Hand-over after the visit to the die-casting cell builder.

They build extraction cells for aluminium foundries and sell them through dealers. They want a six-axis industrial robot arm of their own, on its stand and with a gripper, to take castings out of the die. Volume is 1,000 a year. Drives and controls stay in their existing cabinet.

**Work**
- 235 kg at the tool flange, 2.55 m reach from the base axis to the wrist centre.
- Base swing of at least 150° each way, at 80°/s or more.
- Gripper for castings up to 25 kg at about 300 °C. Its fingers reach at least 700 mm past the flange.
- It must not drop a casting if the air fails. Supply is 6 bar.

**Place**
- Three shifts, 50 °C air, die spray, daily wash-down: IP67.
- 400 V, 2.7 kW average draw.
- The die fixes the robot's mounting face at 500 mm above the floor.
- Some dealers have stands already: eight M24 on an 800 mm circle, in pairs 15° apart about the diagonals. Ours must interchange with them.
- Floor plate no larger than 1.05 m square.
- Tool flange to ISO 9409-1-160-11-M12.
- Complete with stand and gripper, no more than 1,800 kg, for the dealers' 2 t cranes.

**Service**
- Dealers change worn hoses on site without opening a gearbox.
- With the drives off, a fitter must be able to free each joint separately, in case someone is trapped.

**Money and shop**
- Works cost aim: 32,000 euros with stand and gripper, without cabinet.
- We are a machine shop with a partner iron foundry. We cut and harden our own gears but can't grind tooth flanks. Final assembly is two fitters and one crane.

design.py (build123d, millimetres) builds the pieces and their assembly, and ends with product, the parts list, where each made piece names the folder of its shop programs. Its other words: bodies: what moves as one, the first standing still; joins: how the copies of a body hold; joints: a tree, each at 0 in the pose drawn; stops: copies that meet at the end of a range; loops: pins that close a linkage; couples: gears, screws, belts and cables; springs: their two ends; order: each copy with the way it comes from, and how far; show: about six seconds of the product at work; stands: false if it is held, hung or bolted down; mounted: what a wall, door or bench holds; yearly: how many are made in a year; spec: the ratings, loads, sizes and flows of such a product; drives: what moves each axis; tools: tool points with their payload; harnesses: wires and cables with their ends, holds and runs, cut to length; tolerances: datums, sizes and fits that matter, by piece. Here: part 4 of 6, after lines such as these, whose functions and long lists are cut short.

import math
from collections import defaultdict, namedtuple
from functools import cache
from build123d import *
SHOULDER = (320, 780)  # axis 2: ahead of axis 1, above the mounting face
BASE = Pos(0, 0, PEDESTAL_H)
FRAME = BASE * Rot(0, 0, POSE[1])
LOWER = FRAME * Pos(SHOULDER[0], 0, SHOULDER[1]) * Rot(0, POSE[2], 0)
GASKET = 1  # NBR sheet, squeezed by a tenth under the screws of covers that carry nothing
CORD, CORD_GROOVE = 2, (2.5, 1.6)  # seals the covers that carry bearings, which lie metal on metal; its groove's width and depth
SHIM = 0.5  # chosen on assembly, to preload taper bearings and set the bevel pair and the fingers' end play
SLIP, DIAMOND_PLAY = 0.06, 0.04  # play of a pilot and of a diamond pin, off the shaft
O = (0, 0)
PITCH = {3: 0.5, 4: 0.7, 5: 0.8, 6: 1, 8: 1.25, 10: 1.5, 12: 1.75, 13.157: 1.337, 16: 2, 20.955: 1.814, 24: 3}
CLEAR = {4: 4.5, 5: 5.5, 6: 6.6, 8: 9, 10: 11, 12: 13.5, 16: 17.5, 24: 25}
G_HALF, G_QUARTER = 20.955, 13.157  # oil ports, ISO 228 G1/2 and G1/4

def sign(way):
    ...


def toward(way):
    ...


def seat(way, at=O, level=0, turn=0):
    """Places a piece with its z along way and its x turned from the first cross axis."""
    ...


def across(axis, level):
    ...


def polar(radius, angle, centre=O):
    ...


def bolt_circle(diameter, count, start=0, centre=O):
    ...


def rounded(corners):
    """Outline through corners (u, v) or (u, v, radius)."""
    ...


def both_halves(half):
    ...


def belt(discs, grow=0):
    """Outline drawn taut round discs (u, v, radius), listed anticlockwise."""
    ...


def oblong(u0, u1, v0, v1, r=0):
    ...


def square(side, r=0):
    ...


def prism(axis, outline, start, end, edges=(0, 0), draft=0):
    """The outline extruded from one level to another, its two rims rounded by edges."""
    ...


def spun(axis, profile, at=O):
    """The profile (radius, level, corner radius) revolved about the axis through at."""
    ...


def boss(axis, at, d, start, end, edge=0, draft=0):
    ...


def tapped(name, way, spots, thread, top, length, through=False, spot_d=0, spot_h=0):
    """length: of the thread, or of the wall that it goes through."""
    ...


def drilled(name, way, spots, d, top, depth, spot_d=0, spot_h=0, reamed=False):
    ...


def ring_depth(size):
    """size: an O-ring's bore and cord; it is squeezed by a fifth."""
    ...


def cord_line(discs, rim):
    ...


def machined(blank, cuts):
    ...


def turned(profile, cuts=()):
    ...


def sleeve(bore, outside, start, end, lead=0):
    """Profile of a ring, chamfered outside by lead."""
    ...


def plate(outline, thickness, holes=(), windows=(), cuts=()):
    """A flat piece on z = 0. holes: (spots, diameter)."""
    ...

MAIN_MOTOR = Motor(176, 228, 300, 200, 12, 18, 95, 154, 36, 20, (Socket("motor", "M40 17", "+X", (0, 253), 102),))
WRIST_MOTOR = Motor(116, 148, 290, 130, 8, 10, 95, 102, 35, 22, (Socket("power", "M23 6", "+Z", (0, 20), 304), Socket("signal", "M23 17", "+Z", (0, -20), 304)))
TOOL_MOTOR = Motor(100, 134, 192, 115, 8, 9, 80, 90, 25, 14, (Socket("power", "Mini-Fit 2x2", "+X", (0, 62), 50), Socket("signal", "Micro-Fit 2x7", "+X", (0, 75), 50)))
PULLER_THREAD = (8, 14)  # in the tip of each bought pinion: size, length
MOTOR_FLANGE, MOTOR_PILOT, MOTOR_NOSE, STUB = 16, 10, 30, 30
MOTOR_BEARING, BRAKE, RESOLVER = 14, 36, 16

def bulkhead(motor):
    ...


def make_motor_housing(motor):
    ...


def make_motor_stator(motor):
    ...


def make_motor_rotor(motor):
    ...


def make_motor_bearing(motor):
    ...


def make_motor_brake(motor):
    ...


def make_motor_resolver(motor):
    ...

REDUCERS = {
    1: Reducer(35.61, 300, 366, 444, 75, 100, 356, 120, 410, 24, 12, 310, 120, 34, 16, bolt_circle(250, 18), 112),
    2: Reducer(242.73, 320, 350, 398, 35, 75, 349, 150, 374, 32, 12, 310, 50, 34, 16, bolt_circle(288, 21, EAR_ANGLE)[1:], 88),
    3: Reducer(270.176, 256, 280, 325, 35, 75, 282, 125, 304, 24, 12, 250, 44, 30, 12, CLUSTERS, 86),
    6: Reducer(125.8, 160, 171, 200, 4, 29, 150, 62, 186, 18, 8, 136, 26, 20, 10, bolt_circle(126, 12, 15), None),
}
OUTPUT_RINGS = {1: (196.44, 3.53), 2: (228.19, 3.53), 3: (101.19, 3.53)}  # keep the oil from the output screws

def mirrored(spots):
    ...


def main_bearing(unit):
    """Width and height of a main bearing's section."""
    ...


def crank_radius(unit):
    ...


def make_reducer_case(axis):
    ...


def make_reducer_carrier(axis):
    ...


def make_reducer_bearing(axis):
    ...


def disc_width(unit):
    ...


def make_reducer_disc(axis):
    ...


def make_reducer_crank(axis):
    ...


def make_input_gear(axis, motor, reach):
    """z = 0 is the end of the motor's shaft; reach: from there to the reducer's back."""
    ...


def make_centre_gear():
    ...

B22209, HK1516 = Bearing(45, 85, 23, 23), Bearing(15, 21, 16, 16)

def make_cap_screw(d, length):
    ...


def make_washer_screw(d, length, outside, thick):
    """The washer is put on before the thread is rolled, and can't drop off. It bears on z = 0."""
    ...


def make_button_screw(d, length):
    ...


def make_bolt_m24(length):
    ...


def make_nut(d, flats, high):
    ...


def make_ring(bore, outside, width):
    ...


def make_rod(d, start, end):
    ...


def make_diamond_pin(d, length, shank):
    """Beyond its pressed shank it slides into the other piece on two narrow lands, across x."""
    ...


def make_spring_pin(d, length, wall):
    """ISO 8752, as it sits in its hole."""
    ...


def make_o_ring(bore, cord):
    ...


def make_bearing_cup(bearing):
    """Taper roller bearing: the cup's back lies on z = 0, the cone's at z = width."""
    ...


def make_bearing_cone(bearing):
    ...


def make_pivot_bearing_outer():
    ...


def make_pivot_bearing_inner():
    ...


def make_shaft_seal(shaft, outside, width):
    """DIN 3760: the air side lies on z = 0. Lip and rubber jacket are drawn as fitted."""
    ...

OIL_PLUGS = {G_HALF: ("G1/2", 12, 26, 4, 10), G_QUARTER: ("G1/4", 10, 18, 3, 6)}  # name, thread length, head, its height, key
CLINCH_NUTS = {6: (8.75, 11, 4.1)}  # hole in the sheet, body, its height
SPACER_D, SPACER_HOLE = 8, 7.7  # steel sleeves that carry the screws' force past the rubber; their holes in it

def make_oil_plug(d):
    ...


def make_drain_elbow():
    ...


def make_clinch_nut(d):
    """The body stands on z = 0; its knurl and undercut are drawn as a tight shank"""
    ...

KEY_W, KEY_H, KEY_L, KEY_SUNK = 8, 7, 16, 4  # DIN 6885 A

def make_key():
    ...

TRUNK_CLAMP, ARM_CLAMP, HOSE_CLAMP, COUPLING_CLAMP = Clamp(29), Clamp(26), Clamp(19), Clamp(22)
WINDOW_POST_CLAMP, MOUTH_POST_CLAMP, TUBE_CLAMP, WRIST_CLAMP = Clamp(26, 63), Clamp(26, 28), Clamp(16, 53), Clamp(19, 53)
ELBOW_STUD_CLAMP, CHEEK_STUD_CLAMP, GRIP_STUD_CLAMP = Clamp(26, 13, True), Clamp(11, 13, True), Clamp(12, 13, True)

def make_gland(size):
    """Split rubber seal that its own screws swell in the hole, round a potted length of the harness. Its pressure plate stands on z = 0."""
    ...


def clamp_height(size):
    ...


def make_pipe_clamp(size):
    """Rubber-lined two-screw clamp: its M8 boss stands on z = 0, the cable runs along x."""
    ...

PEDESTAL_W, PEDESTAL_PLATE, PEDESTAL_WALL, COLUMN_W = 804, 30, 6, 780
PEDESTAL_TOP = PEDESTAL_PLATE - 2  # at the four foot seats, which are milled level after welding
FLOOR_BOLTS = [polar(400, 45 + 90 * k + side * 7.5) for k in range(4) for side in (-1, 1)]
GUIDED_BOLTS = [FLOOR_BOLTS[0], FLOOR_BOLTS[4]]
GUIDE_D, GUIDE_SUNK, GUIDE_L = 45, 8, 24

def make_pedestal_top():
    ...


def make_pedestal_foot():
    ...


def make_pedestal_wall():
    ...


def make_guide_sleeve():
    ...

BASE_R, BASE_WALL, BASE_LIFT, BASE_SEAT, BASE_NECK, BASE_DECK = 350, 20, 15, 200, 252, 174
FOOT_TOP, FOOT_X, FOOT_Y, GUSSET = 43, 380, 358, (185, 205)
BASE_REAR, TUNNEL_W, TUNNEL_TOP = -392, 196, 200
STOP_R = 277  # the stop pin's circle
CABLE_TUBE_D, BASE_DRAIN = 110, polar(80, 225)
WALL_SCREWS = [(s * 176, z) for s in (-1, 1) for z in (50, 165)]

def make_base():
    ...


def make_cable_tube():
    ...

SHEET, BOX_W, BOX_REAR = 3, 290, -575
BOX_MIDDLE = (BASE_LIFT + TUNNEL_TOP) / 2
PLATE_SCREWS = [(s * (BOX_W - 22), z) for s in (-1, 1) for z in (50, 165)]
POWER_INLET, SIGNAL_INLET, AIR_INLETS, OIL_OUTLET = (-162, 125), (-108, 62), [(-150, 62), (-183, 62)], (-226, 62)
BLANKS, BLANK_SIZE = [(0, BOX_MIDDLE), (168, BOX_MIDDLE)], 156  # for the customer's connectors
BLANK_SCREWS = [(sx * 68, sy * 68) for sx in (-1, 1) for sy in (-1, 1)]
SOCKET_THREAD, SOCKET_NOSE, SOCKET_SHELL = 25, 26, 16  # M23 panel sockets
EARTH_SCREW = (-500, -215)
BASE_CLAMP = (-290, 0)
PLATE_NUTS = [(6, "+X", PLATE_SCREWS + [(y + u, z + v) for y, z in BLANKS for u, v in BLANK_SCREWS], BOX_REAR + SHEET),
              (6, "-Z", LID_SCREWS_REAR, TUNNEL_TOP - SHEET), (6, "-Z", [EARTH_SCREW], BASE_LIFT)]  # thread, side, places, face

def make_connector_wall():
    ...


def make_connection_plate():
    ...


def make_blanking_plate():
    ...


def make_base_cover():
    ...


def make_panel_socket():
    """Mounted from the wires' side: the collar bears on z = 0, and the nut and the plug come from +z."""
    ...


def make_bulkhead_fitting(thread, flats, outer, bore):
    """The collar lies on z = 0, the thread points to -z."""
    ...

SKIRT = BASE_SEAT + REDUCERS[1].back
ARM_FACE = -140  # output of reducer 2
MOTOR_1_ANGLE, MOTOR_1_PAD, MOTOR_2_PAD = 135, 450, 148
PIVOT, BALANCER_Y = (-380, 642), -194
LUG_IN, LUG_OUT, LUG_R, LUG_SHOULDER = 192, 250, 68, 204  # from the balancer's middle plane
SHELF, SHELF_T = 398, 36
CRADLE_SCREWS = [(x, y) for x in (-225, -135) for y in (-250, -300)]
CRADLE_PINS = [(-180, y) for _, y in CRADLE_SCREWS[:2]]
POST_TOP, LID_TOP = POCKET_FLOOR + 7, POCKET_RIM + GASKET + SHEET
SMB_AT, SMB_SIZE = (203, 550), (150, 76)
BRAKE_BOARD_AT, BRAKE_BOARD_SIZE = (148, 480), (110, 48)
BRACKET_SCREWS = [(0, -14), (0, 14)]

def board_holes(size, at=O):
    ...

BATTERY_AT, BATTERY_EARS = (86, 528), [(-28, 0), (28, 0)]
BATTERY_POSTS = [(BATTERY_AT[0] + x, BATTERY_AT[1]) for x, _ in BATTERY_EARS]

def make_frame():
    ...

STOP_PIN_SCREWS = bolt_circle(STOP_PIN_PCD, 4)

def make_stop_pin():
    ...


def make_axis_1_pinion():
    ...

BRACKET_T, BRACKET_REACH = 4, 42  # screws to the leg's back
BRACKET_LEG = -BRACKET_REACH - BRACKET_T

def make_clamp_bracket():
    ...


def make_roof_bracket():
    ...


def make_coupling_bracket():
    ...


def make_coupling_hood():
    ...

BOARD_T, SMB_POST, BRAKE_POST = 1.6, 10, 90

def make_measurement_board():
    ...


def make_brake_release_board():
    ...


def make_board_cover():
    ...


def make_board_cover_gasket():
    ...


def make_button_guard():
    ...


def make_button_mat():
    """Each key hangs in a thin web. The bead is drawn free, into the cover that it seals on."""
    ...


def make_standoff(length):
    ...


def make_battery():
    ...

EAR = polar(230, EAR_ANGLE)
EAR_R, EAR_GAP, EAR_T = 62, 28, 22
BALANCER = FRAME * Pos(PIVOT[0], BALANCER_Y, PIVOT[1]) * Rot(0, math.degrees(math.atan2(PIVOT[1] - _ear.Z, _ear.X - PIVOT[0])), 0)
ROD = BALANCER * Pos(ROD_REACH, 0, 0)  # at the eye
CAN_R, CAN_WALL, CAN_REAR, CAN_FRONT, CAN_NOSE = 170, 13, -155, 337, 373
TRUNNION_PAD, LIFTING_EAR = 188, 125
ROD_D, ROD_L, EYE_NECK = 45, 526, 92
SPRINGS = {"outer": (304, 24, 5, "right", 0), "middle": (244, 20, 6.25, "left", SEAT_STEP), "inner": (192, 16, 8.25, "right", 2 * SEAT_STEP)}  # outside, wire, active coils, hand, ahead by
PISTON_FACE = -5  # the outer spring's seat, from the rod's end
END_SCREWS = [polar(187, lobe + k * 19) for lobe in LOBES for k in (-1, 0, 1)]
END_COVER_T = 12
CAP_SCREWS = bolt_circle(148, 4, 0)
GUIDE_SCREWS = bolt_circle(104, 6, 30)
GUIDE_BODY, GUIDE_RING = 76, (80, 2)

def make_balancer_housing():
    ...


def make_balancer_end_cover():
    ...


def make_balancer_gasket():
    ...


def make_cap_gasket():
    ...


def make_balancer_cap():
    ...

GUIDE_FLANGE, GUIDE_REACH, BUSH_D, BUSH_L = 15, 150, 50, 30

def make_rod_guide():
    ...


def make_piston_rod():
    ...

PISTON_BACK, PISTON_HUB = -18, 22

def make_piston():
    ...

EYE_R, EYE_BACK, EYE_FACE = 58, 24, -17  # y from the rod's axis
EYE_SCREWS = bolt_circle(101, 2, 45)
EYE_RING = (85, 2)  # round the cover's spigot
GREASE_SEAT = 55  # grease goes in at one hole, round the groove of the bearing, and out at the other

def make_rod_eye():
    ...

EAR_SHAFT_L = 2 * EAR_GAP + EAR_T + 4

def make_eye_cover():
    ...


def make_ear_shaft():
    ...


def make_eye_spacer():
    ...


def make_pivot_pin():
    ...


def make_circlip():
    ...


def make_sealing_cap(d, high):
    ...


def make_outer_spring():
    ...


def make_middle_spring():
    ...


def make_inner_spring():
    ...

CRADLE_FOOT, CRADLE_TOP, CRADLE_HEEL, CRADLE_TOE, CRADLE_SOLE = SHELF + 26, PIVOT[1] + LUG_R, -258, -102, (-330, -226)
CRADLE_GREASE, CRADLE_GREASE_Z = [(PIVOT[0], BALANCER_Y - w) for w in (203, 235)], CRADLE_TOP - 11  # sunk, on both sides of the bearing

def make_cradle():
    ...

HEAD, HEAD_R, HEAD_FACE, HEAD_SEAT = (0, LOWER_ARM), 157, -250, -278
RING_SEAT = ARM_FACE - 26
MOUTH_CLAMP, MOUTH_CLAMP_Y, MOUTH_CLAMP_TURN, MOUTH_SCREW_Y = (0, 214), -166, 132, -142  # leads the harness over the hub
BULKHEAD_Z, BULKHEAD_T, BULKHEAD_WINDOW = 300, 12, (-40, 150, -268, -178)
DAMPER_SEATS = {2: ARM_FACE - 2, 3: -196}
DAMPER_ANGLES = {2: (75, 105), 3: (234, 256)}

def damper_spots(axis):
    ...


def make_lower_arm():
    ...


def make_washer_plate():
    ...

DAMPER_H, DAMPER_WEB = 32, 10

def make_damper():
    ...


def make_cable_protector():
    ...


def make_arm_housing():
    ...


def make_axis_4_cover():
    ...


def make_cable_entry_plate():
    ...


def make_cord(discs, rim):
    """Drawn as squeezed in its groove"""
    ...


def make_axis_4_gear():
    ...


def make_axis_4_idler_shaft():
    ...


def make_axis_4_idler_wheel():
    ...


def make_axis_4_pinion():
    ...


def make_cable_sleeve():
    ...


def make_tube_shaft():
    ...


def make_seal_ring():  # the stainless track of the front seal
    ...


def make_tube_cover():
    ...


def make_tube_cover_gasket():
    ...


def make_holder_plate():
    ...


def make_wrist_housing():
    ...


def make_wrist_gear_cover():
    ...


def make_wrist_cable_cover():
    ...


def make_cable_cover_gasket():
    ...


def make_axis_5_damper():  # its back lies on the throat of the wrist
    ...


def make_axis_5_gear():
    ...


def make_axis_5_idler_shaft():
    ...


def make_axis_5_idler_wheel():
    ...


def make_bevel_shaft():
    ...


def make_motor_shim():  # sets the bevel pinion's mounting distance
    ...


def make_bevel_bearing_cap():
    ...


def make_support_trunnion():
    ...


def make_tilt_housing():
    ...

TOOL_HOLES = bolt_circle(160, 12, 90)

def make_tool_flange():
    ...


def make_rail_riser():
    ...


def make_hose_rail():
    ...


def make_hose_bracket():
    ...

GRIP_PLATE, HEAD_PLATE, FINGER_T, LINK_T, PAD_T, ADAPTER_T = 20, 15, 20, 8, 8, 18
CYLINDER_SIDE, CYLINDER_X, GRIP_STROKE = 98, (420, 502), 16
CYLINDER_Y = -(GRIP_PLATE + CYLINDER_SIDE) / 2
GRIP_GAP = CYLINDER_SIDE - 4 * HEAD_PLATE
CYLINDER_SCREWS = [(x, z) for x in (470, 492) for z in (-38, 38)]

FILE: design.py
AIR_PORTS, PORT_Z, PORT_REACH = [(434, CYLINDER_Y + 16), (488, CYLINDER_Y - 16)], -88, 24
GRIP_HOLES = [(138 + 100 * k, 0) for k in range(4)]
GRIP_CLAMP, GRIP_CLAMP_TURN = (388, -50), -20
TOGGLE_PIN, TOGGLE_LINK, TOGGLE_OPEN, TOGGLE_PIN_D = (520, -14), 46, -58, 12  # on the crosshead; the link's length and angle
FINGER_PIVOT, FINGER_TAIL, PIVOT_D = (596, -72), polar(TOGGLE_LINK, TOGGLE_OPEN, TOGGLE_PIN), 20
FINGER_BOLTS, HEAD_BOLTS = [FINGER_PIVOT, *mirrored([FINGER_PIVOT])], [(610, -32), (610, 32)]
HEAD_FRONT = [(622, -62, 10), (604, -98, 20)]
JAW_PADS, PAD_SCREWS = [(782, -80), (684, -82)], [(-10, 0), (10, 0)]
ADAPTER_SCREWS = [TOOL_HOLES[k] for k in (1, 3, 5, 7, 9, 11)]
# The plate stands on the adapter, screwed and dowelled, with a block behind it
BLOCK_L, BLOCK_H = 112, 45
BLOCK_Y, BLOCK_SCREWS, BLOCK_BOLTS = (GRIP_PLATE + BLOCK_H) / 2, [(32, -21), (32, 21)], [(50, z) for z in (-42, 0, 42)]
FOOT_SCREWS, FOOT_PINS = [(0, -21), (0, 21)], [(0, -62), (0, 62)]
ADAPTER = [(0, -6), (49, -6), (50 - SLIP / 2, -5), (50 - SLIP / 2, 0), (99, 0), (99, ADAPTER_T - 1), (98, ADAPTER_T), (0, ADAPTER_T)]
ADAPTER_CUTS = [drilled("flange screws", "-Z", ADAPTER_SCREWS, CLEAR[12], 0, ADAPTER_T + 1), drilled("dowel hole", "-Z", TOOL_HOLES[:1], 12, 0, ADAPTER_T + 2, reamed=True),
                drilled("block screws", "-Z", BLOCK_SCREWS, CLEAR[12], 7, ADAPTER_T - 6, 20, 13), drilled("plate screws", "-Z", FOOT_SCREWS, CLEAR[10], 7, ADAPTER_T - 6, 20, 13),
                drilled("plate dowels", "-Z", FOOT_PINS, 8, 0, ADAPTER_T + 2, reamed=True)]
BLOCK_CUTS = [tapped("adapter screws", "-Z", [(y - BLOCK_Y, z) for y, z in BLOCK_SCREWS], 12, -BLOCK_H / 2, 28),
              drilled("plate screws", "+X", [(z, x - ADAPTER_T - BLOCK_H / 2) for x, z in BLOCK_BOLTS], CLEAR[12], BLOCK_H / 2, BLOCK_H + 1)]
GRIP_PLATE_CUTS = [tapped("block and pivot screws", "+Z", BLOCK_BOLTS + FINGER_BOLTS, 12, GRIP_PLATE, GRIP_PLATE, True), tapped("head screws and clamp", "+Z", HEAD_BOLTS + [GRIP_CLAMP], 8, GRIP_PLATE, GRIP_PLATE, True),
                   drilled("cylinder screws", "+Z", CYLINDER_SCREWS, CLEAR[8], GRIP_PLATE, GRIP_PLATE + 1),
                   tapped("adapter screws", "-X", [(z, GRIP_PLATE / 2) for _, z in FOOT_SCREWS], 10, ADAPTER_T, 27),
                   drilled("dowel holes", "-X", [(z, GRIP_PLATE / 2) for _, z in FOOT_PINS], 8, ADAPTER_T, 12, reamed=True)]
HEAD_PLATE_CUTS = [drilled("screw holes", "+Z", spots, d + 0.4, HEAD_PLATE, HEAD_PLATE + 1) for spots, d in ((FINGER_BOLTS, 12), (HEAD_BOLTS, 8))]
FINGER_CUTS = [*(drilled("pin holes", "+Z", [at], d, FINGER_T, FINGER_T + 2, reamed=True) for at, d in ((FINGER_PIVOT, PIVOT_D + 4), (FINGER_TAIL, TOGGLE_PIN_D))),
               tapped("pad screws", "+Z", [(x + u, z) for x, z in JAW_PADS for u, _ in PAD_SCREWS], 6, FINGER_T, FINGER_T, True)]
LINK_CUTS = [drilled("bush seats", "+Z", [O, (TOGGLE_LINK, 0)], TOGGLE_PIN_D + 2, LINK_T, LINK_T + 2, reamed=True)]
FINGER_BUSH = sleeve(12.5, PIVOT_D - SLIP, 0, GRIP_GAP, 0.5)


def make_gripper_adapter():
    return turned(ADAPTER, ADAPTER_CUTS)


def make_gripper_block():
    return machined(prism("Z", oblong(-BLOCK_H / 2, BLOCK_H / 2, -BLOCK_L / 2, BLOCK_L / 2), -BLOCK_H / 2, BLOCK_H / 2), BLOCK_CUTS)


def gripper_plate_blank():
    return plate(both_halves([(ADAPTER_T, -110, 22), (530, -110, 20), (560, -98, 20), *HEAD_FRONT[::-1]]), GRIP_PLATE, [(GRIP_HOLES, 80)])


def make_gripper_plate():
    return machined(gripper_plate_blank(), GRIP_PLATE_CUTS)


def make_head_plate():
    return plate(both_halves([(CYLINDER_X[1] + 2, -74, 10), (560, -98, 20), *HEAD_FRONT[::-1]]), HEAD_PLATE, cuts=HEAD_PLATE_CUTS)


def make_gripper_finger():
    outline = [(526, -42, 12), (530, -70, 14), (585, -100, 30), (640, -110, 60), (770, -114, 30), (822, -92, 10), (794, -62, 12), (762, -66, 8), (756, -88, 8), (708, -88, 8), (700, -66, 10),
               (620, -48, 30), (556, -38, 20)]
    return plate(rounded(outline), FINGER_T, cuts=FINGER_CUTS)


def make_jaw_pad():
    return plate(rounded([(*at, 6) for at in bolt_circle(54, 4)]), PAD_T, [(PAD_SCREWS, CLEAR[6])])


def make_toggle_link():
    return plate(belt([(0, 0, 12), (TOGGLE_LINK, 0, 12)]), LINK_T, cuts=LINK_CUTS)


def make_finger_bush():
    return turned(FINGER_BUSH)


def make_grip_cylinder():
    (rear, front), half = CYLINDER_X, CYLINDER_SIDE / 2
    with BuildPart() as part:
        add(prism("X", square(CYLINDER_SIDE, 5).moved(Pos(CYLINDER_Y, 0)), rear, front, (2, 2)))
        add(spun("X", [(0, rear + 10), (40, rear + 10), (40, rear + 42 + GRIP_STROKE), (12.55, rear + 42 + GRIP_STROKE), (12.55, front), (0, front)], (CYLINDER_Y, 0)), mode=Mode.SUBTRACT)
        add([boss("Y", at, 8, CYLINDER_Y + half, CYLINDER_Y + half - 13) for at in CYLINDER_SCREWS], mode=Mode.SUBTRACT)
        add(prism("Z", oblong(rear + 3, front - 3, CYLINDER_Y - 28, CYLINDER_Y + 28, 3), -half, -half - 12, (0, 1)))  # check valve
        for x, y in AIR_PORTS:  # elbows
            add([boss("Z", (x, y), 16, -half - 12, PORT_Z - 9, 3), boss("X", (y, PORT_Z), 13, x, x - PORT_REACH, 1)])
    return part.part


def make_grip_piston():
    (x, z), back = TOGGLE_PIN, CYLINDER_X[0] + 10
    with BuildPart() as part:
        add(spun("X", [(0, back), (39.95, back), (39.95, back + 32), (12.5, back + 32), (12.5, x - 13), (0, x - 13)], (CYLINDER_Y, 0)))
        add(prism("Y", oblong(x - 13, x + 13, z - 13, 13 - z, 8), CYLINDER_Y - FINGER_T / 2, CYLINDER_Y + FINGER_T / 2))
        add([boss("Y", (x, s * z), TOGGLE_PIN_D, CYLINDER_Y - FINGER_T, CYLINDER_Y + FINGER_T) for s in (-1, 1)], mode=Mode.SUBTRACT)
    return part.part


# ---------------------------------------------------------------- parts list
ORANGE, PALE, DARK = "#f2582b paint", "#c4c7c0 paint", "#43454f paint"
IRON, ALU, MILD, C45, GEAR_STEEL, STAINLESS, NBR = "ductile iron", "aluminium A356", "mild steel S235", "steel C45", "case-hardening steel 16MnCr5", "stainless steel 304", "rubber NBR"
PIECES, MAKERS, CLAMPS, TERMINALS, DRIVES, PLACES, BODIES, JOINS = {}, {}, {}, {}, {}, defaultdict(list), defaultdict(list), []


def made(material, finish, *makers, **more):
    for maker in makers:
        folder = maker.__name__.removeprefix("make_")
        name = folder.replace("_", " ").capitalize()
        PIECES[name], MAKERS[name] = {"folder": folder, "material": material, "finish": finish, **more}, (maker,)


def bought(name, what, maker, *sizes, **more):
    PIECES[name], MAKERS[name] = {"bought": what, **more}, (maker, *sizes)
    return name


def thread(d, start, end, male=False):
    return {"male": male, "d": d, "pitch": PITCH[d], "from": list(start), "to": list(end)}


made(MILD, PALE, make_pedestal_foot, make_pedestal_wall, make_pedestal_top)
made(IRON, ORANGE, make_base, make_frame, make_cradle, make_balancer_housing, make_rod_eye, make_lower_arm, make_arm_housing, make_tube_shaft, make_wrist_housing, make_tilt_housing)

made(IRON, "cast iron", make_piston)
made(ALU, ORANGE, make_axis_4_cover, make_wrist_gear_cover, make_wrist_cable_cover)
made("aluminium 6061-T6", ORANGE, make_balancer_cap, make_bevel_bearing_cap, make_cable_entry_plate)
made("aluminium 6061-T6", DARK, make_gripper_plate, make_head_plate)
made("aluminium 6061-T6", "aluminium", make_gripper_block)
made("aluminium 7075-T6", "aluminium", make_gripper_adapter)
made(MILD, ORANGE, make_balancer_end_cover, make_board_cover, make_button_guard, make_rail_riser, make_hose_rail)
made(MILD, "black paint", make_tube_cover, make_holder_plate)
made(C45, ORANGE, make_rod_guide, make_eye_cover, make_washer_plate, make_stop_pin)
made(C45, "blackened steel", make_guide_sleeve, make_eye_spacer, make_finger_bush, make_toggle_link, make_jaw_pad)
made(C45, DARK, make_gripper_finger)
made("alloy steel 42CrMo4", "steel", make_pivot_pin, make_support_trunnion)
made("alloy steel 42CrMo4", ORANGE, make_ear_shaft)
made("alloy steel 42CrMo4", "nickel", make_tool_flange)
made("hardened shaft steel", "chrome", make_piston_rod)
made("spring steel", "blackened steel", make_outer_spring, make_middle_spring, make_inner_spring)
made(GEAR_STEEL, "steel", make_axis_1_pinion, make_axis_4_pinion, make_axis_4_idler_wheel, make_axis_4_idler_shaft, make_axis_4_gear,
     make_bevel_shaft, make_axis_5_idler_wheel, make_axis_5_idler_shaft, make_axis_5_gear)
made(STAINLESS, "stainless steel", make_connector_wall, make_connection_plate, make_blanking_plate, make_base_cover, make_roof_bracket, make_coupling_bracket, make_hose_bracket, make_motor_shim)
made("stainless steel 420", "stainless steel", make_cable_tube, make_cable_sleeve, make_seal_ring)  # lip seals run on them: hardened and plunge-ground, DIN 3760
made(NBR, "black rubber", make_board_cover_gasket, make_balancer_gasket, make_cap_gasket, make_tube_cover_gasket, make_cable_cover_gasket, make_cable_protector, make_button_mat)
made(NBR, "#d9d58a rubber", make_damper, make_axis_5_damper)
made("FR4", "green", make_measurement_board, make_brake_release_board)
made(MILD, ORANGE, make_clamp_bracket, make_coupling_hood)

MOTOR_KINDS = {MAIN_MOTOR: ("Main motor", "AC servo motor 176, 400 V, 30 N m and 20 A at stall, 4100 rpm, with resolver, thermistor and 24 V spring brake", 27000),
               WRIST_MOTOR: ("Wrist motor", "AC servo motor 116, 400 V, 19 N m and 9.5 A at stall, 3000 rpm, with resolver, thermistor and 24 V spring brake", 13500),
               TOOL_MOTOR: ("Axis 6 motor", "AC servo motor 100, 400 V, 7 N m and 5 A at stall, 4100 rpm, with resolver, thermistor and 24 V spring brake", 5500)}
REDUCER_KINDS = {1: ("hollow cycloidal reducer, size 320C, 35.61:1, with main bearings and centre gear", 80000, (350, 3.53)),
                 2: ("cycloidal reducer, size 700N, 242.73:1, with main bearings and input gear", 102000, (343, 3.53)),
                 3: ("cycloidal reducer, size 500N, 270.176:1, with main bearings and input gear", 57000, (276, 3.53)),
                 6: ("cycloidal reducer, size 80N, 125.8:1, with main bearings and input gear", 9000, (164.7, 3.53))}


# ---------------------------------------------------------------- placing, in the order of assembly
def point(frame, *p):
    return [round(v, 4) for v in (frame * Pos(*p)).position]


def direction(frame, way):
    v = toward(way) if isinstance(way, str) else Vector(way)
    return [round(c, 7) for c in (frame * Pos(v)).position - frame.position]


def opposite(way):
    return ("-" if sign(way) > 0 else "+") + way[1]


def fit(name, body, *places):
    """Adds copies of a piece to a body and gives their names."""
    names = [f"{name}-{len(PLACES[name]) + k + 1}" for k in range(len(places))]
    PLACES[name] += places
    BODIES[body] += names
    return names


def step(copies, frame=None, way="+Z", travel=100):
    return {"put": copies, "from": direction(frame, way), "travel": travel} if frame is not None else {"put": copies}


def led_in(copies, frame, *moves):
    return {"put": copies, "path": [direction(frame, move) for move in moves]}


def put(name, body, place, way=None, travel=100, into=None, by="press"):
    """One copy; way is in the piece's own axes."""
    copies = fit(name, body, place)
    if into:
        JOINS.append([copies[0], into, by])
    return step(copies, place, way, travel) if way else step(copies)


def group(name, steps, frame, way, travel):
    return [{"group": name, "steps": steps}, step(["@" + name], frame, way, travel)]


def screws(d, length, body, frame, way, spots, level, washer=None, button=False, finish=ORANGE, singly=False, captive=True):
    """Class 12.9 in the drive train. All go in with thread locker, which also seals the tapped holes that go through a wall."""
    if singly:
        return [each for at in spots for each in screws(d, length, body, frame, way, [at], level, washer, button, finish, False, captive)]
    if washer and captive:
        _, outside, thick = washer
        name = bought(f"Washer screw M{d}x{length}", f"socket head screw M{d} x {length}, class 12.9, with captive hardened washer {outside} x {thick}", make_washer_screw, d, length, outside, thick,
                      material="steel", finish=finish, grams=round((d ** 2 * (length + 1.8 * d) + outside ** 2 * thick) * 0.0056), threads=[thread(d, (0, 0, 0), (0, 0, thick - length), True)])
        return [step(fit(name, body, *(frame * seat(way, at, level) for at in spots)), frame, way, length + 2)]
    steps = []
    if washer:
        size = "x".join(f"{v:g}" for v in washer)
        name = bought(f"Washer {size}", f"hardened washer {size}", make_ring, *washer, material="steel", finish=finish)
        steps.append(step(fit(name, body, *(frame * seat(way, at, level) for at in spots)), frame, way, 20))
        level += sign(way) * washer[2]
    if d == 24:
        name = bought(f"Bolt M24x{length}", f"ISO4017 M24x{length}", make_bolt_m24, length, finish=finish)
    elif button:
        name = bought(f"Button screw M{d}x{length}", f"ISO7380 M{d}x{length}", make_button_screw, d, length, finish=finish)
    else:
        name = bought(f"Screw M{d}x{length}", f"ISO4762 M{d}x{length}", make_cap_screw, d, length, finish=finish)
    return steps + [step(fit(name, body, *(frame * seat(way, at, level) for at in spots)), frame, way, length + 2)]


def stud(d, length, body, place):
    return put(bought(f"Stud M{d}x{length}", f"ROD M{d}x{length}", make_rod, d, -length, 0), body, place, "+Z", length)


def dowel(d, length, body, place, into):  # m6 in reamed holes, drawn at its nominal size
    return put(bought(f"Dowel {d}x{length}", f"ISO2338 {d}x{length}", make_rod, d, 0, length), body, place, "+Z", 30, into)


def diamond_pin(d, length, shank, body, place, into):
    """It clocks a piece that a pin or spigot locates; its x points at that one, so their distance needn't be exact."""
    name = bought(f"Diamond pin {d}x{length}", f"hardened diamond locating pin {d} x {length}, shank m6", make_diamond_pin, d, length, shank - 0.5, material="steel", finish="ground steel", grams=round(d * d * length * 0.005))
    return put(name, body, place, "+Z", 30, into)


def spring_pin(d, length, wall, body, place, into):
    """Several of them share a torque: each yields to the error in its holes' places."""
    name = bought(f"Spring pin {d}x{length}", f"slotted spring pin ISO 8752, {d} x {length}", make_spring_pin, d, length, wall, material="spring steel", finish="blackened steel", grams=5)
    return put(name, body, place, "+Z", 30, into)


def dowel_pair(body, frame, way, spots, level, into):
    (a, b), shank = spots, 10
    floor = level - sign(way) * shank
    return [dowel(8, 20, body, frame * seat(way, a, floor), into), diamond_pin(8, 20, shank, body, frame * seat(way, b, floor, math.degrees(math.atan2(b[1] - a[1], b[0] - a[0]))), into)]


def o_ring(size, body, place, way):
    return put(bought("O-ring {}x{}".format(*size), "ORING {}x{}".format(*size), make_o_ring, *size), body, place, way, 60)


def seal(size, body, place, way, into, travel=70):
    name = bought("Shaft seal {}x{}x{}".format(*size), "rotary shaft seal {} x {} x {}, FKM".format(*size), make_shaft_seal, *size, material="rubber FKM", finish="black rubber", grams=round(size[1] * size[2] / 16))
    return put(name, body, place, way, travel, into)


def face_ring(size, body, frame, way, at, level):
    return o_ring(size, body, frame * seat(way, at, level - sign(way) * ring_depth(size) / 2), "+Z")


def shim(bore, body, place, way, travel=30):
    outside = {20: 28, 25: 35, 90: 110, 140: 170}[bore]
    name = bought(f"Shim {bore}", f"shim ring DIN 988 {bore} x {outside}", make_ring, bore + 0.1, outside, SHIM, material="steel", finish="steel", grams=round((outside ** 2 - bore ** 2) * 0.003))
    return put(name, body, place, way, travel)


def spacers(size, body, frame, way, spots, level, into=()):
    name = bought("Spacer {}x{}x{}".format(*size), "steel spacer sleeve {} x {} x {}".format(*size), make_ring, *size, material="steel", finish="zinc steel", grams=round((size[1] ** 2 - size[0] ** 2) * size[2] * 0.0062, 1))
    copies = fit(name, body, *(frame * seat(way, at, level) for at in spots))
    JOINS.extend([copy, other, "press"] for copy, other in zip(copies, into))
    return copies


def clinch_nuts(d, body, frame, way, spots, level, into):
    high = CLINCH_NUTS[d][2]
    name = bought(f"Clinch nut M{d}", f"knurled self-clinching nut M{d}, hardened stainless", make_clinch_nut, d, material="stainless steel", finish="stainless steel", grams=round(d ** 3 / 85, 1), threads=[thread(d, (0, 0, -2.2), (0, 0, high))])
    copies = fit(name, body, *(frame * seat(way, at, level) for at in spots))
    JOINS.extend([copy, into, "press"] for copy in copies)
    return step(copies, frame, way, 10)


def oil_plugs(body, frame, way, spots, level, d=G_HALF):
    size, length, *_ = OIL_PLUGS[d]
    name = bought("Oil plug" if d == G_HALF else "Small oil plug", f"magnetic screw plug {size} with sealing ring and hexagon socket", make_oil_plug, d, material="steel", finish=ORANGE,
                  grams=round(d ** 2 / 11), threads=[thread(d, (0, 0, 0), (0, 0, -length), True)])
    return step(fit(name, body, *(frame * seat(way, at, level) for at in spots)), frame, way, 16)


def taper_bearing(number, size, place, housing, shaft, way="+Z"):
    """housing, shaft: (body, copy)."""
    what, grams = f"taper roller bearing {number}, {size.bore} x {size.outside} x {size.width}", (size.outside ** 2 - size.bore ** 2) * size.width * 0.0046
    cup = fit(bought(f"Bearing {number} cup", what, make_bearing_cup, size, material="bearing steel 100Cr6", finish="ground steel", grams=round(grams / 3)), housing[0], place)
    cone = fit(bought(f"Bearing {number} cone", what, make_bearing_cone, size, material="bearing steel 100Cr6", finish="ground steel", grams=round(grams * 2 / 3)), shaft[0], place)
    # Cups and cones have the bearing maker's light fits; shoulder and preload hold them
    JOINS.extend([[cup[0], housing[1], "press"], [cone[0], shaft[1], "press"]])
    return step(cup + cone, place, way, 70)


def pivot_bearing(place, housing, pin):
    what = "spherical roller bearing 22209, 45 x 85 x 23"
    outer = fit(bought("Bearing 22209 outer ring", what, make_pivot_bearing_outer, material="bearing steel 100Cr6", finish="ground steel", grams=200), housing[0], place)
    inner = fit(bought("Bearing 22209 inner ring", what, make_pivot_bearing_inner, material="bearing steel 100Cr6", finish="ground steel", grams=380), pin[0], place)
    # The outer ring is a push fit between a shoulder and a circlip or cover
    JOINS.extend([[outer[0], housing[1], "press"], [inner[0], pin[1], "press"]])
    return step(outer + inner, place, "+Z", 50)


def key(body, shaft, where, into):  # tight in its P9 seat
    name = bought("Key 8x7x16", "parallel key DIN 6885 A 8 x 7 x 16", make_key, material="steel C45", finish="steel", grams=6)
    return put(name, body, shaft * Pos(where[0] / 2 - KEY_SUNK, 0, where[1]), "+X", 10, into)


def clamp(hold, size, body, place):
    name, foot = (f"Stud clamp {size.bore}x{size.post}", f"{size.post} mm post and M8 stud") if size.stud else (f"Cable clamp {size.bore}x{size.post}", f"{size.post} mm post, tapped M8")
    bought(name, f"rubber-lined pipe clamp {size.bore} mm with {foot}", make_pipe_clamp, size, material="steel", finish=ORANGE if size in (HOSE_CLAMP, COUPLING_CLAMP, ELBOW_STUD_CLAMP, WINDOW_POST_CLAMP) else "zinc steel",
           grams=25 + size.bore + size.post, threads=[thread(8, (0, 0, 0), (0, 0, -10 if size.stud else size.post), size.stud)])
    copies = fit(name, body, place)
    CLAMPS[hold] = {"by": copies[0], "at": point(place, 0, 0, clamp_height(size)), "along": direction(place, "+X")}
    return copies


def bracket_with_clamp(hold, bracket, rise, size, place, turn=90):
    return [*group(hold + " clamp", [put(bracket, "frame", place), step(clamp(hold, size, "frame", place * seat("-X", (0, rise), BRACKET_LEG, turn)), place, "-X", 20),
                                     *screws(8, 16, "frame", place, "+X", [(0, rise)], -BRACKET_REACH)], place, "+Z", 100),
            *screws(6, 12, "frame", place, "+Z", BRACKET_SCREWS, BRACKET_T)]


def gland(hold, size, body, place, into):
    name = bought(f"Cable gland {size.hole}x{size.bore}", f"split cable gland for a {size.hole} mm hole and a {size.bore} mm cable, IP68", make_gland, size, material="rubber EPDM", finish="black rubber", grams=2 * size.hole)
    fitted = put(name, body, place, "+Z", size.length + 4, into)
    CLAMPS[hold] = {"by": fitted["put"][0], "at": point(place, 0, 0, 1.5 - size.length / 2), "along": direction(place, "+Z")}
    return fitted


def panel_nut(d):
    return bought(f"Panel nut M{d}", f"panel nut M{d} x 1.5", make_nut, d, d + 5, 4, material="brass", finish="nickel", grams=7, threads=[{"male": False, "d": d, "pitch": 1.5, "from": [0, 0, 0], "to": [0, 0, 4]}])


def bulkhead_fittings(name, what, body, places, wall, d, *sizes):
    part = bought(name, what, make_bulkhead_fitting, d, *sizes, material="brass", finish="nickel", grams=60, threads=[{"male": True, "d": d, "pitch": 1.5, "from": [0, 0, 0], "to": [0, 0, -16]}])
    return [step(fit(part, body, *places), places[0], "+Z", 20), step(fit(panel_nut(d), body, *(place * seat("-Z", O, -wall) for place in places)), places[0], "-Z", 20)]


def panel_sockets(name, what, body, places, wall, *onward):
    part = bought(name, f"rear-mounted M23 {what}, potted, IP67", make_panel_socket, material="brass", finish="nickel", grams=70,
                  threads=[{"male": True, "d": SOCKET_THREAD, "pitch": 1.5, "from": [0, 0, 0], "to": [0, 0, 11]}])
    return [{"put": fit(part, body, *places), "path": [direction(places[0], (0, 0, -SOCKET_NOSE - 4)), *onward]},
            step(fit(panel_nut(SOCKET_THREAD), body, *(place * Pos(0, 0, wall) for place in places)), places[0], "+Z", SOCKET_NOSE)]


def doweled_cover(name, discs, rim, pins, housing, frame, way, level, *fitted):
    """housing: (body, copy); way: the side that the cover comes from; fitted: what goes into it first."""
    body, length = housing[0], round(cord_line(discs, rim).length)
    cord = bought(f"Cord ring {length}", f"sealing ring of {CORD} mm round cord, {length} long, FKM", make_cord, discs, rim, material="rubber FKM", finish="black rubber", grams=round(length * 0.006))
    flat = frame * across(way, level - CORD_GROOVE[1] * (way == "-X")).location
    return [*dowel_pair(body, frame, way, pins, level, housing[1]),
            *group(name.lower(), [put(name, body, frame), *fitted, step(fit(cord, body, flat), frame, opposite(way), 20)], frame, way, 150)]


def motor(axis, kind, body, frame, way, at, level, turn, pinion, pinion_place, pinion_way="+Z", travel=160):
    title, what, grams = MOTOR_KINDS[kind]
    place, back = frame * seat(way, at, level, turn), bulkhead(kind)
    copies = []
    for part, maker, material, finish, share, levels in (("housing", make_motor_housing, "aluminium", ORANGE, 0.24, [0]), ("stator", make_motor_stator, "steel", "copper", 0.38, [0]),
                                                         ("bearing", make_motor_bearing, "steel", "ground steel", 0.01, [2, back + 1]), ("brake", make_motor_brake, "steel", "blackened steel", 0.12, [back + 16]),
                                                         ("resolver", make_motor_resolver, "steel", "brass", 0.01, [back + 16 + BRAKE]), ("rotor", make_motor_rotor, "steel", "steel", 0.23, [0])):
        name = bought(f"{title} {part}", what, maker, kind, material=material, finish=finish, grams=round(grams * share))
        copies += fit(name, f"rotor {axis}" if part == "rotor" else body, *(place * Pos(0, 0, z) for z in levels))
    DRIVES[axis] = {"by": [copies[1], copies[-1]], "housing": copies[0], "place": place, "on": body}
    unit = [step(copies), o_ring((kind.pilot - 5.5, 3), body, place * Pos(0, 0, -5), "-Z"), put(pinion, f"rotor {axis}", pinion_place, pinion_way, STUB + 5, copies[-1])]
    return [*group(f"motor {axis}", unit, place, "+Z", travel), *screws(kind.screw, {8: 30, 12: 35}[kind.screw], body, place, "+Z", bolt_circle(kind.pcd, 4, 45), MOTOR_FLANGE)]


def reducer(axis, case_body, case, carrier_body, carrier, spared=()):
    """The unit with its O-ring, brought to its seat and screwed down. spared: the holes that a bracket's screws take."""
    unit, (what, grams, ring) = REDUCERS[axis], REDUCER_KINDS[axis]
    wide = main_bearing(unit)[0]
    spots = mirrored(unit.out_spots) if axis in (2, 3) else unit.out_spots

    def part(name, maker, share, finish="steel", **more):
        return bought(f"Reducer {axis} {name}", what, maker, axis, material="steel", finish=finish, grams=round(grams * share), **more)
    copies = fit(part("case", make_reducer_case, 0.316 if axis == 1 else 0.28, "nickel" if axis == 6 else ORANGE), case_body, case)
    copies += fit(part("carrier", make_reducer_carrier, 0.37, threads=[thread(unit.out_screw, (*at, 0), (*at, unit.plate - 2)) for at in spots]), carrier_body, carrier)
    copies += fit(part("main bearing", make_reducer_bearing, 0.03, "ground steel"), case_body, *(case * Pos(0, 0, z) for z in (unit.plate + 1, unit.length - wide)))
    copies += fit(part("cycloid disc", make_reducer_disc, 0.1, "blackened steel"), carrier_body, *(carrier * Pos(0, 0, unit.plate + 1 + wide + k * (disc_width(unit) + 1)) for k in (0, 1)))
    copies += fit(part("crankshaft", make_reducer_crank, 0.008 if axis == 1 else 0.02, "ground steel"), carrier_body, *(carrier * Pos(*at) for at in bolt_circle(2 * crank_radius(unit), 3, 30)))
    if axis == 1:
        copies += fit(bought("Reducer 1 centre gear", what, make_centre_gear, material="steel", finish="steel", grams=8000), "centre gear", FRAME * Rot(0, 0, MOTOR_1_ANGLE))
    ring_z = unit.groove or unit.back - 1.4
    holes = [at for k, at in enumerate(bolt_circle(unit.pcd, unit.screws)) if k not in spared]
    return [*group(f"reducer {axis}", [step(copies), o_ring(ring, case_body, case * Pos(0, 0, ring_z), "+Z")], case, "-Z", 130),
            *screws(unit.screw, {1: 40, 2: 60, 3: 60, 6: 35}[axis], case_body, case, "-Z", holes, unit.front, (13, 19, 1.5) if axis in (2, 3) else None)]


def input_gear(axis, kind, reach):
    d, deep = PULLER_THREAD
    return bought(f"Reducer {axis} input gear", REDUCER_KINDS[axis][0], make_input_gear, axis, kind, reach, material="steel", finish="ground steel", grams=round(reach * 5),
                  threads=[thread(d, (0, 0, reach - 1), (0, 0, reach - 1 - deep))])


def pedestal():
    turns = [Rot(0, 0, 90 * k) * seat("-Y", O, PEDESTAL_WALL - COLUMN_W / 2) for k in range(4)]
    steps = [put("Pedestal foot", "base", Location()), *(put("Pedestal wall", "base", place, "+Y", 50, "Pedestal foot-1", "weld") for place in turns),
             put("Pedestal top", "base", BASE * Pos(0, 0, -PEDESTAL_TOP), "+Z"), step(fit("Guide sleeve", "base", *(BASE * Pos(*at, -GUIDE_SUNK) for at in GUIDED_BOLTS)), BASE)]
    JOINS.extend([f"Pedestal wall-{k + 1}", other, "weld"] for k in range(4) for other in ("Pedestal top-1", f"Pedestal wall-{(k + 1) % 4 + 1}"))
    return steps


def turntable():
    pin = FRAME * Pos(STOP_R, 0, SKIRT)
    elbow = bought("Drain elbow", "swivel elbow fitting G1/2 for 12 mm hose", make_drain_elbow, material="brass", finish="nickel", grams=70, threads=[thread(G_HALF, (0, 0, 0), (0, 0, -12), True)])
    steps = [put("Frame", "frame", FRAME), seal((CABLE_TUBE_D, 130, 12), "frame", FRAME * seat("-Z", O, 404), "+Z", "Frame-1", 120),
             *reducer(1, "frame", FRAME * seat("+Z", O, BASE_SEAT, 7.5), "base", BASE * Pos(0, 0, BASE_SEAT)),
             put("Stop pin", "frame", pin, "-Z", 30), *screws(10, 40, "frame", pin, "-Z", STOP_PIN_SCREWS, 0),
             *group("base with tube", [put("Base", "base", BASE), put("Cable tube", "base", BASE, "+Z", 80, "Base-1", "glue"),
                                       face_ring(OUTPUT_RINGS[1], "base", BASE, "+Z", O, BASE_SEAT), put(elbow, "base", BASE * seat("-Z", BASE_DRAIN, BASE_DECK, 180), "+Z", 16)], BASE, "-Z", 230),
             *screws(16, 50, "base", BASE, "-Z", REDUCERS[1].out_spots, BASE_DECK)]
    return [*group("turntable", steps, BASE, "+Z", 100), *screws(24, 80, "base", BASE, "+Z", FLOOR_BOLTS, FOOT_TOP, (25, 44, 4), finish="blackened steel", singly=True, captive=False)]


def connector_housing():
    def on_plate(at):
        return BASE * seat("-X", at, BOX_REAR)

    def bulkhead_part(name, what, spots, *sizes):
        return bulkhead_fittings(name, what, "base", [*map(on_plate, spots)], SHEET, *sizes)
    floor = BASE_LIFT + SHEET
    steps = [put("Connection plate", "base", BASE), *(clinch_nuts(d, "base", BASE, *where, "Connection plate-1") for d, *where in PLATE_NUTS),
             *bulkhead_part("Air inlet", "bulkhead push-in fitting for 6 mm hose", AIR_INLETS, 16, 19, 15, 6),
             *bulkhead_part("Oil outlet", "self-closing bulkhead drain coupling for 12 mm hose", [OIL_OUTLET], 20, 27, 20, 12),
             step(clamp("base", TRUNK_CLAMP, "base", BASE * Pos(*BASE_CLAMP, floor)), BASE, "+Z", 20), *screws(8, 12, "base", BASE, "-Z", [BASE_CLAMP], BASE_LIFT, finish="stainless steel"),
             *(earth := screws(6, 10, "base", BASE, "+Z", [EARTH_SCREW], floor, finish="stainless steel")),
             step(fit("Connector wall", "base", *(BASE * Pos(0, 0, BOX_MIDDLE) * Rot(a, 0, 0) for a in (0, 180))), BASE, "+Z", 200),
             *screws(6, 12, "base", BASE, "-X", PLATE_SCREWS, BOX_REAR - SHEET, button=True, finish="stainless steel")]
    TERMINALS["earth"] = earth[0]["put"][0]
    for place in map(on_plate, BLANKS):
        steps += [put("Blanking plate", "base", place, "+Z", 20), *screws(6, 12, "base", place, "+Z", BLANK_SCREWS, 2, button=True, finish="stainless steel")]
    return [*group("connector housing", steps, BASE, "-X", 150), *screws(6, 16, "base", BASE, "-X", WALL_SCREWS, BASE_REAR - SHEET)]


def board_pocket():
    steps = [put(bought("Battery", "lithium battery pack 7.2 V with lead and plug", make_battery, material="ABS", finish="blue plastic", grams=50), "frame", FRAME * seat("+Y", BATTERY_AT, POST_TOP), "+Z", 120),
             *screws(4, 10, "frame", FRAME, "+Y", BATTERY_POSTS, POST_TOP + 3, finish="zinc steel")]
    for name, at, size, length in (("Measurement board", SMB_AT, SMB_SIZE, SMB_POST), ("Brake release board", BRAKE_BOARD_AT, BRAKE_BOARD_SIZE, BRAKE_POST)):
        standoff = bought(f"Standoff M4x{length}", f"hexagon standoff M4 x {length}, male and female", make_standoff, length, material="brass", finish="nickel", grams=round(length / 3),
                          threads=[thread(4, (0, 0, 0), (0, 0, -8), True), thread(4, (0, 0, length), (0, 0, length - 8))])
        steps += [step(fit(standoff, "frame", *(FRAME * seat("+Y", hole, POST_TOP) for hole in board_holes(size, at))), FRAME, "+Y", 120),
                  put(name, "frame", FRAME * seat("+Y", at, POST_TOP + length), "+Z", 120), *screws(4, 8, "frame", FRAME, "+Y", board_holes(size, at), POST_TOP + length + BOARD_T, finish="zinc steel")]
    return steps


def lower_arm():
    x0, x1, y0, y1 = BULKHEAD_WINDOW
    steps = [put("Lower arm", "lower arm", LOWER),
             led_in(fit("Cable protector", "lower arm", LOWER * Pos((x0 + x1) / 2, (y0 + y1) / 2, BULKHEAD_Z)), LOWER, (0, 0, -110), (-20, -10, -50), (-30, 0, -100), (0, -150, 0))]
    JOINS.append(["Cable protector-1", "Lower arm-1", "snap"])
    steps += [led_in(clamp("mouth", MOUTH_POST_CLAMP, "lower arm", LOWER * seat("-Y", MOUTH_CLAMP, MOUTH_CLAMP_Y, MOUTH_CLAMP_TURN)), LOWER, (0, -16, 0), (0, 0, -130), (0, -150, 0)),
              *screws(8, 35, "lower arm", LOWER, "+Y", [MOUTH_CLAMP], MOUTH_SCREW_Y)]
    steps += [face_ring(OUTPUT_RINGS[2], "lower arm", LOWER, "+Y", O, ARM_FACE), face_ring(OUTPUT_RINGS[3], "lower arm", LOWER, "+Y", HEAD, HEAD_FACE)]
    for axis in (2, 3):
        level = DAMPER_SEATS[axis] + 2
        steps += [step(dampers := fit("Damper", "lower arm", *(LOWER * seat("+Y", at, level, a) for at, a in zip(damper_spots(axis), DAMPER_ANGLES[axis]))), LOWER, "+Y", 60),
                  step(spacers((6.2, SPACER_D, DAMPER_WEB), "lower arm", LOWER, "+Y", damper_spots(axis), level, dampers), LOWER, "+Y", 40),
                  *screws(6, 20, "lower arm", LOWER, "+Y", damper_spots(axis), level + DAMPER_WEB, (6.4, 12, 1.6))]
    return [*reducer(2, "frame", FRAME * seat("+Y", SHOULDER, ARM_FACE), "lower arm", LOWER * seat("+Y", O, ARM_FACE)), *group("lower arm", steps, LOWER, "-Y", 100),
            *screws(16, 50, "lower arm", LOWER, "-Y", REDUCERS[2].out_spots, RING_SEAT, (17, 25, 3))]


def balancer():
    guide, rod_end = BALANCER * seat("+X", O, CAN_NOSE), ROD * seat("+X", O, -EYE_NECK - ROD_L)
    bush = bought("Rod bush", "wrapped plain bush 45 x 50 x 30, PTFE-lined bronze", make_ring, ROD_D + 0.08, BUSH_D, BUSH_L, material="bronze", finish="bronze", grams=85)
    cover = CAN_REAR - GASKET - END_COVER_T
    eye = [put("Rod eye", "rod", ROD), seal((55, 72, 8), "rod", ROD * seat("-Y", O, EYE_BACK - 2), "+Z", "Rod eye-1"),
           pivot_bearing(ROD * seat("-Y", O, B22209.width / 2), ("rod", "Rod eye-1"), ("lower arm", "Ear shaft-1")), face_ring(EYE_RING, "rod", ROD, "-Y", O, EYE_FACE),
           put("Eye cover", "rod", ROD * seat("-Y", O, EYE_FACE), "+Z", 20), *screws(5, 12, "rod", ROD, "-Y", EYE_SCREWS, EYE_FACE - 4, button=True),
           seal((55, 72, 8), "rod", ROD * seat("+Y", O, EYE_FACE - 4), "-Z", "Eye cover-1"), stud(24, 65, "rod", ROD * seat("-X", O, -EYE_NECK - 36)),
           *(each for way in ("+Z", "-Z") for each in screws(6, 8, "rod", ROD, way, [O], sign(way) * GREASE_SEAT, button=True)), put("Piston rod", "rod", rod_end, "-Z", 50)]
    unit = [put("Balancer housing", "balancer", BALANCER), face_ring(GUIDE_RING, "balancer", BALANCER, "+X", O, CAN_NOSE),
            *group("rod guide", [put("Rod guide", "balancer", guide), put(bush, "balancer", guide * Pos(0, 0, -GUIDE_REACH), "-Z", 40, "Rod guide-1"),
                                 put(bush, "balancer", guide * Pos(0, 0, 5 - BUSH_L), "+Z", 50, "Rod guide-1"), seal((ROD_D, 62, 8), "balancer", guide * seat("-Z", O, GUIDE_FLANGE), "-Z", "Rod guide-1")], guide, "+Z", 160),
            *screws(8, 30, "balancer", guide, "+Z", GUIDE_SCREWS, GUIDE_FLANGE), *group("rod with eye", eye, ROD, "+X", 420),
            *(put(f"{which.capitalize()} spring", "balancer", rod_end * Pos(0, 0, PISTON_FACE + ahead), "-Z", 500) for which, (*_, ahead) in SPRINGS.items()),
            # a press holds the springs down while the piston is bolted on
            put("Piston", "rod", rod_end, "-Z", 200), *screws(24, 55, "rod", rod_end, "-Z", [O], PISTON_BACK, finish="blackened steel"),
            put("Balancer gasket", "balancer", BALANCER * seat("+X", O, CAN_REAR - GASKET), "-Z", 20), put("Balancer end cover", "balancer", BALANCER * seat("+X", O, cover), "-Z", 20),
            *screws(10, 30, "balancer", BALANCER, "-X", END_SCREWS, cover), put("Cap gasket", "balancer", BALANCER * seat("-X", O, cover), "+Z", 20),
            put("Balancer cap", "balancer", BALANCER * seat("-X", O, cover - GASKET), "+Z", 20), *screws(6, 16, "balancer", BALANCER, "-X", CAP_SCREWS, cover - GASKET - 5),
            *(put("Eye spacer", "lower arm", ROD * seat(way, O, sign(way) * B22209.width / 2), "+Z", 20) for way in ("+Y", "-Y"))]
    steps = [*(dowel(12, 30, "frame", FRAME * Pos(*at, SHELF - 16), "Frame-1") for at in CRADLE_PINS), put("Cradle", "frame", FRAME, "+Z", 40),
             *(led_in(each["put"], FRAME, (0, 0, 68), (-400, 0, 0)) for each in screws(16, 60, "frame", FRAME, "+Z", CRADLE_SCREWS, CRADLE_FOOT)),
             *screws(6, 8, "frame", FRAME, "+Z", CRADLE_GREASE, CRADLE_GREASE_Z, button=True), *group("balancer", unit, BALANCER, "-X", 720)]
    for way in ("+Y", "-Y"):
        def out(w):
            return FRAME * seat(way, PIVOT, BALANCER_Y + sign(way) * w)
        lug, clip = "Frame-1" if way == "+Y" else "Cradle-1", LUG_SHOULDER + B22209.width
        steps += [pin := put("Pivot pin", "balancer", out(TRUNNION_PAD - 4), "+Z", 70), seal((60, 80, 8), "frame", out(LUG_IN), "+Z", lug),
                  pivot_bearing(out(LUG_SHOULDER), ("frame", lug), ("balancer", pin["put"][0])),
                  put(bought("Circlip 85", "internal circlip DIN 472 85 x 3", make_circlip, material="spring steel", finish="blackened steel", grams=27, flexible=True), "frame", out(clip), "+Z", 30, lug, "snap"),
                  *screws(16, 70, "balancer", out(clip), "+Z", [O], 0, (17, 50, 3), finish="blackened steel", captive=False),
                  put(bought("Sealing cap 85", "end cap VK 85 x 10, rubber-covered", make_sealing_cap, 85, 10, material="rubber NBR", finish=ORANGE, grams=60), "frame", out(LUG_OUT - 10), "+Z", 20, lug)]
    shaft = LOWER * seat("-Y", EAR, BALANCER_Y + EAR_GAP + 4)
    return steps + [put("Ear shaft", "lower arm", shaft, "+Z", 90, "Lower arm-1"), *screws(16, 70, "lower arm", shaft, "+Z", [O], 54, finish="blackened steel"),
                    put(bought("Sealing cap 28", "end cap VK 28 x 7, rubber-covered", make_sealing_cap, 28, 7, material="rubber NBR", finish=ORANGE, grams=7), "lower arm", shaft * Pos(0, 0, EAR_SHAFT_L - 7), "+Z", 20, "Ear shaft-1")]
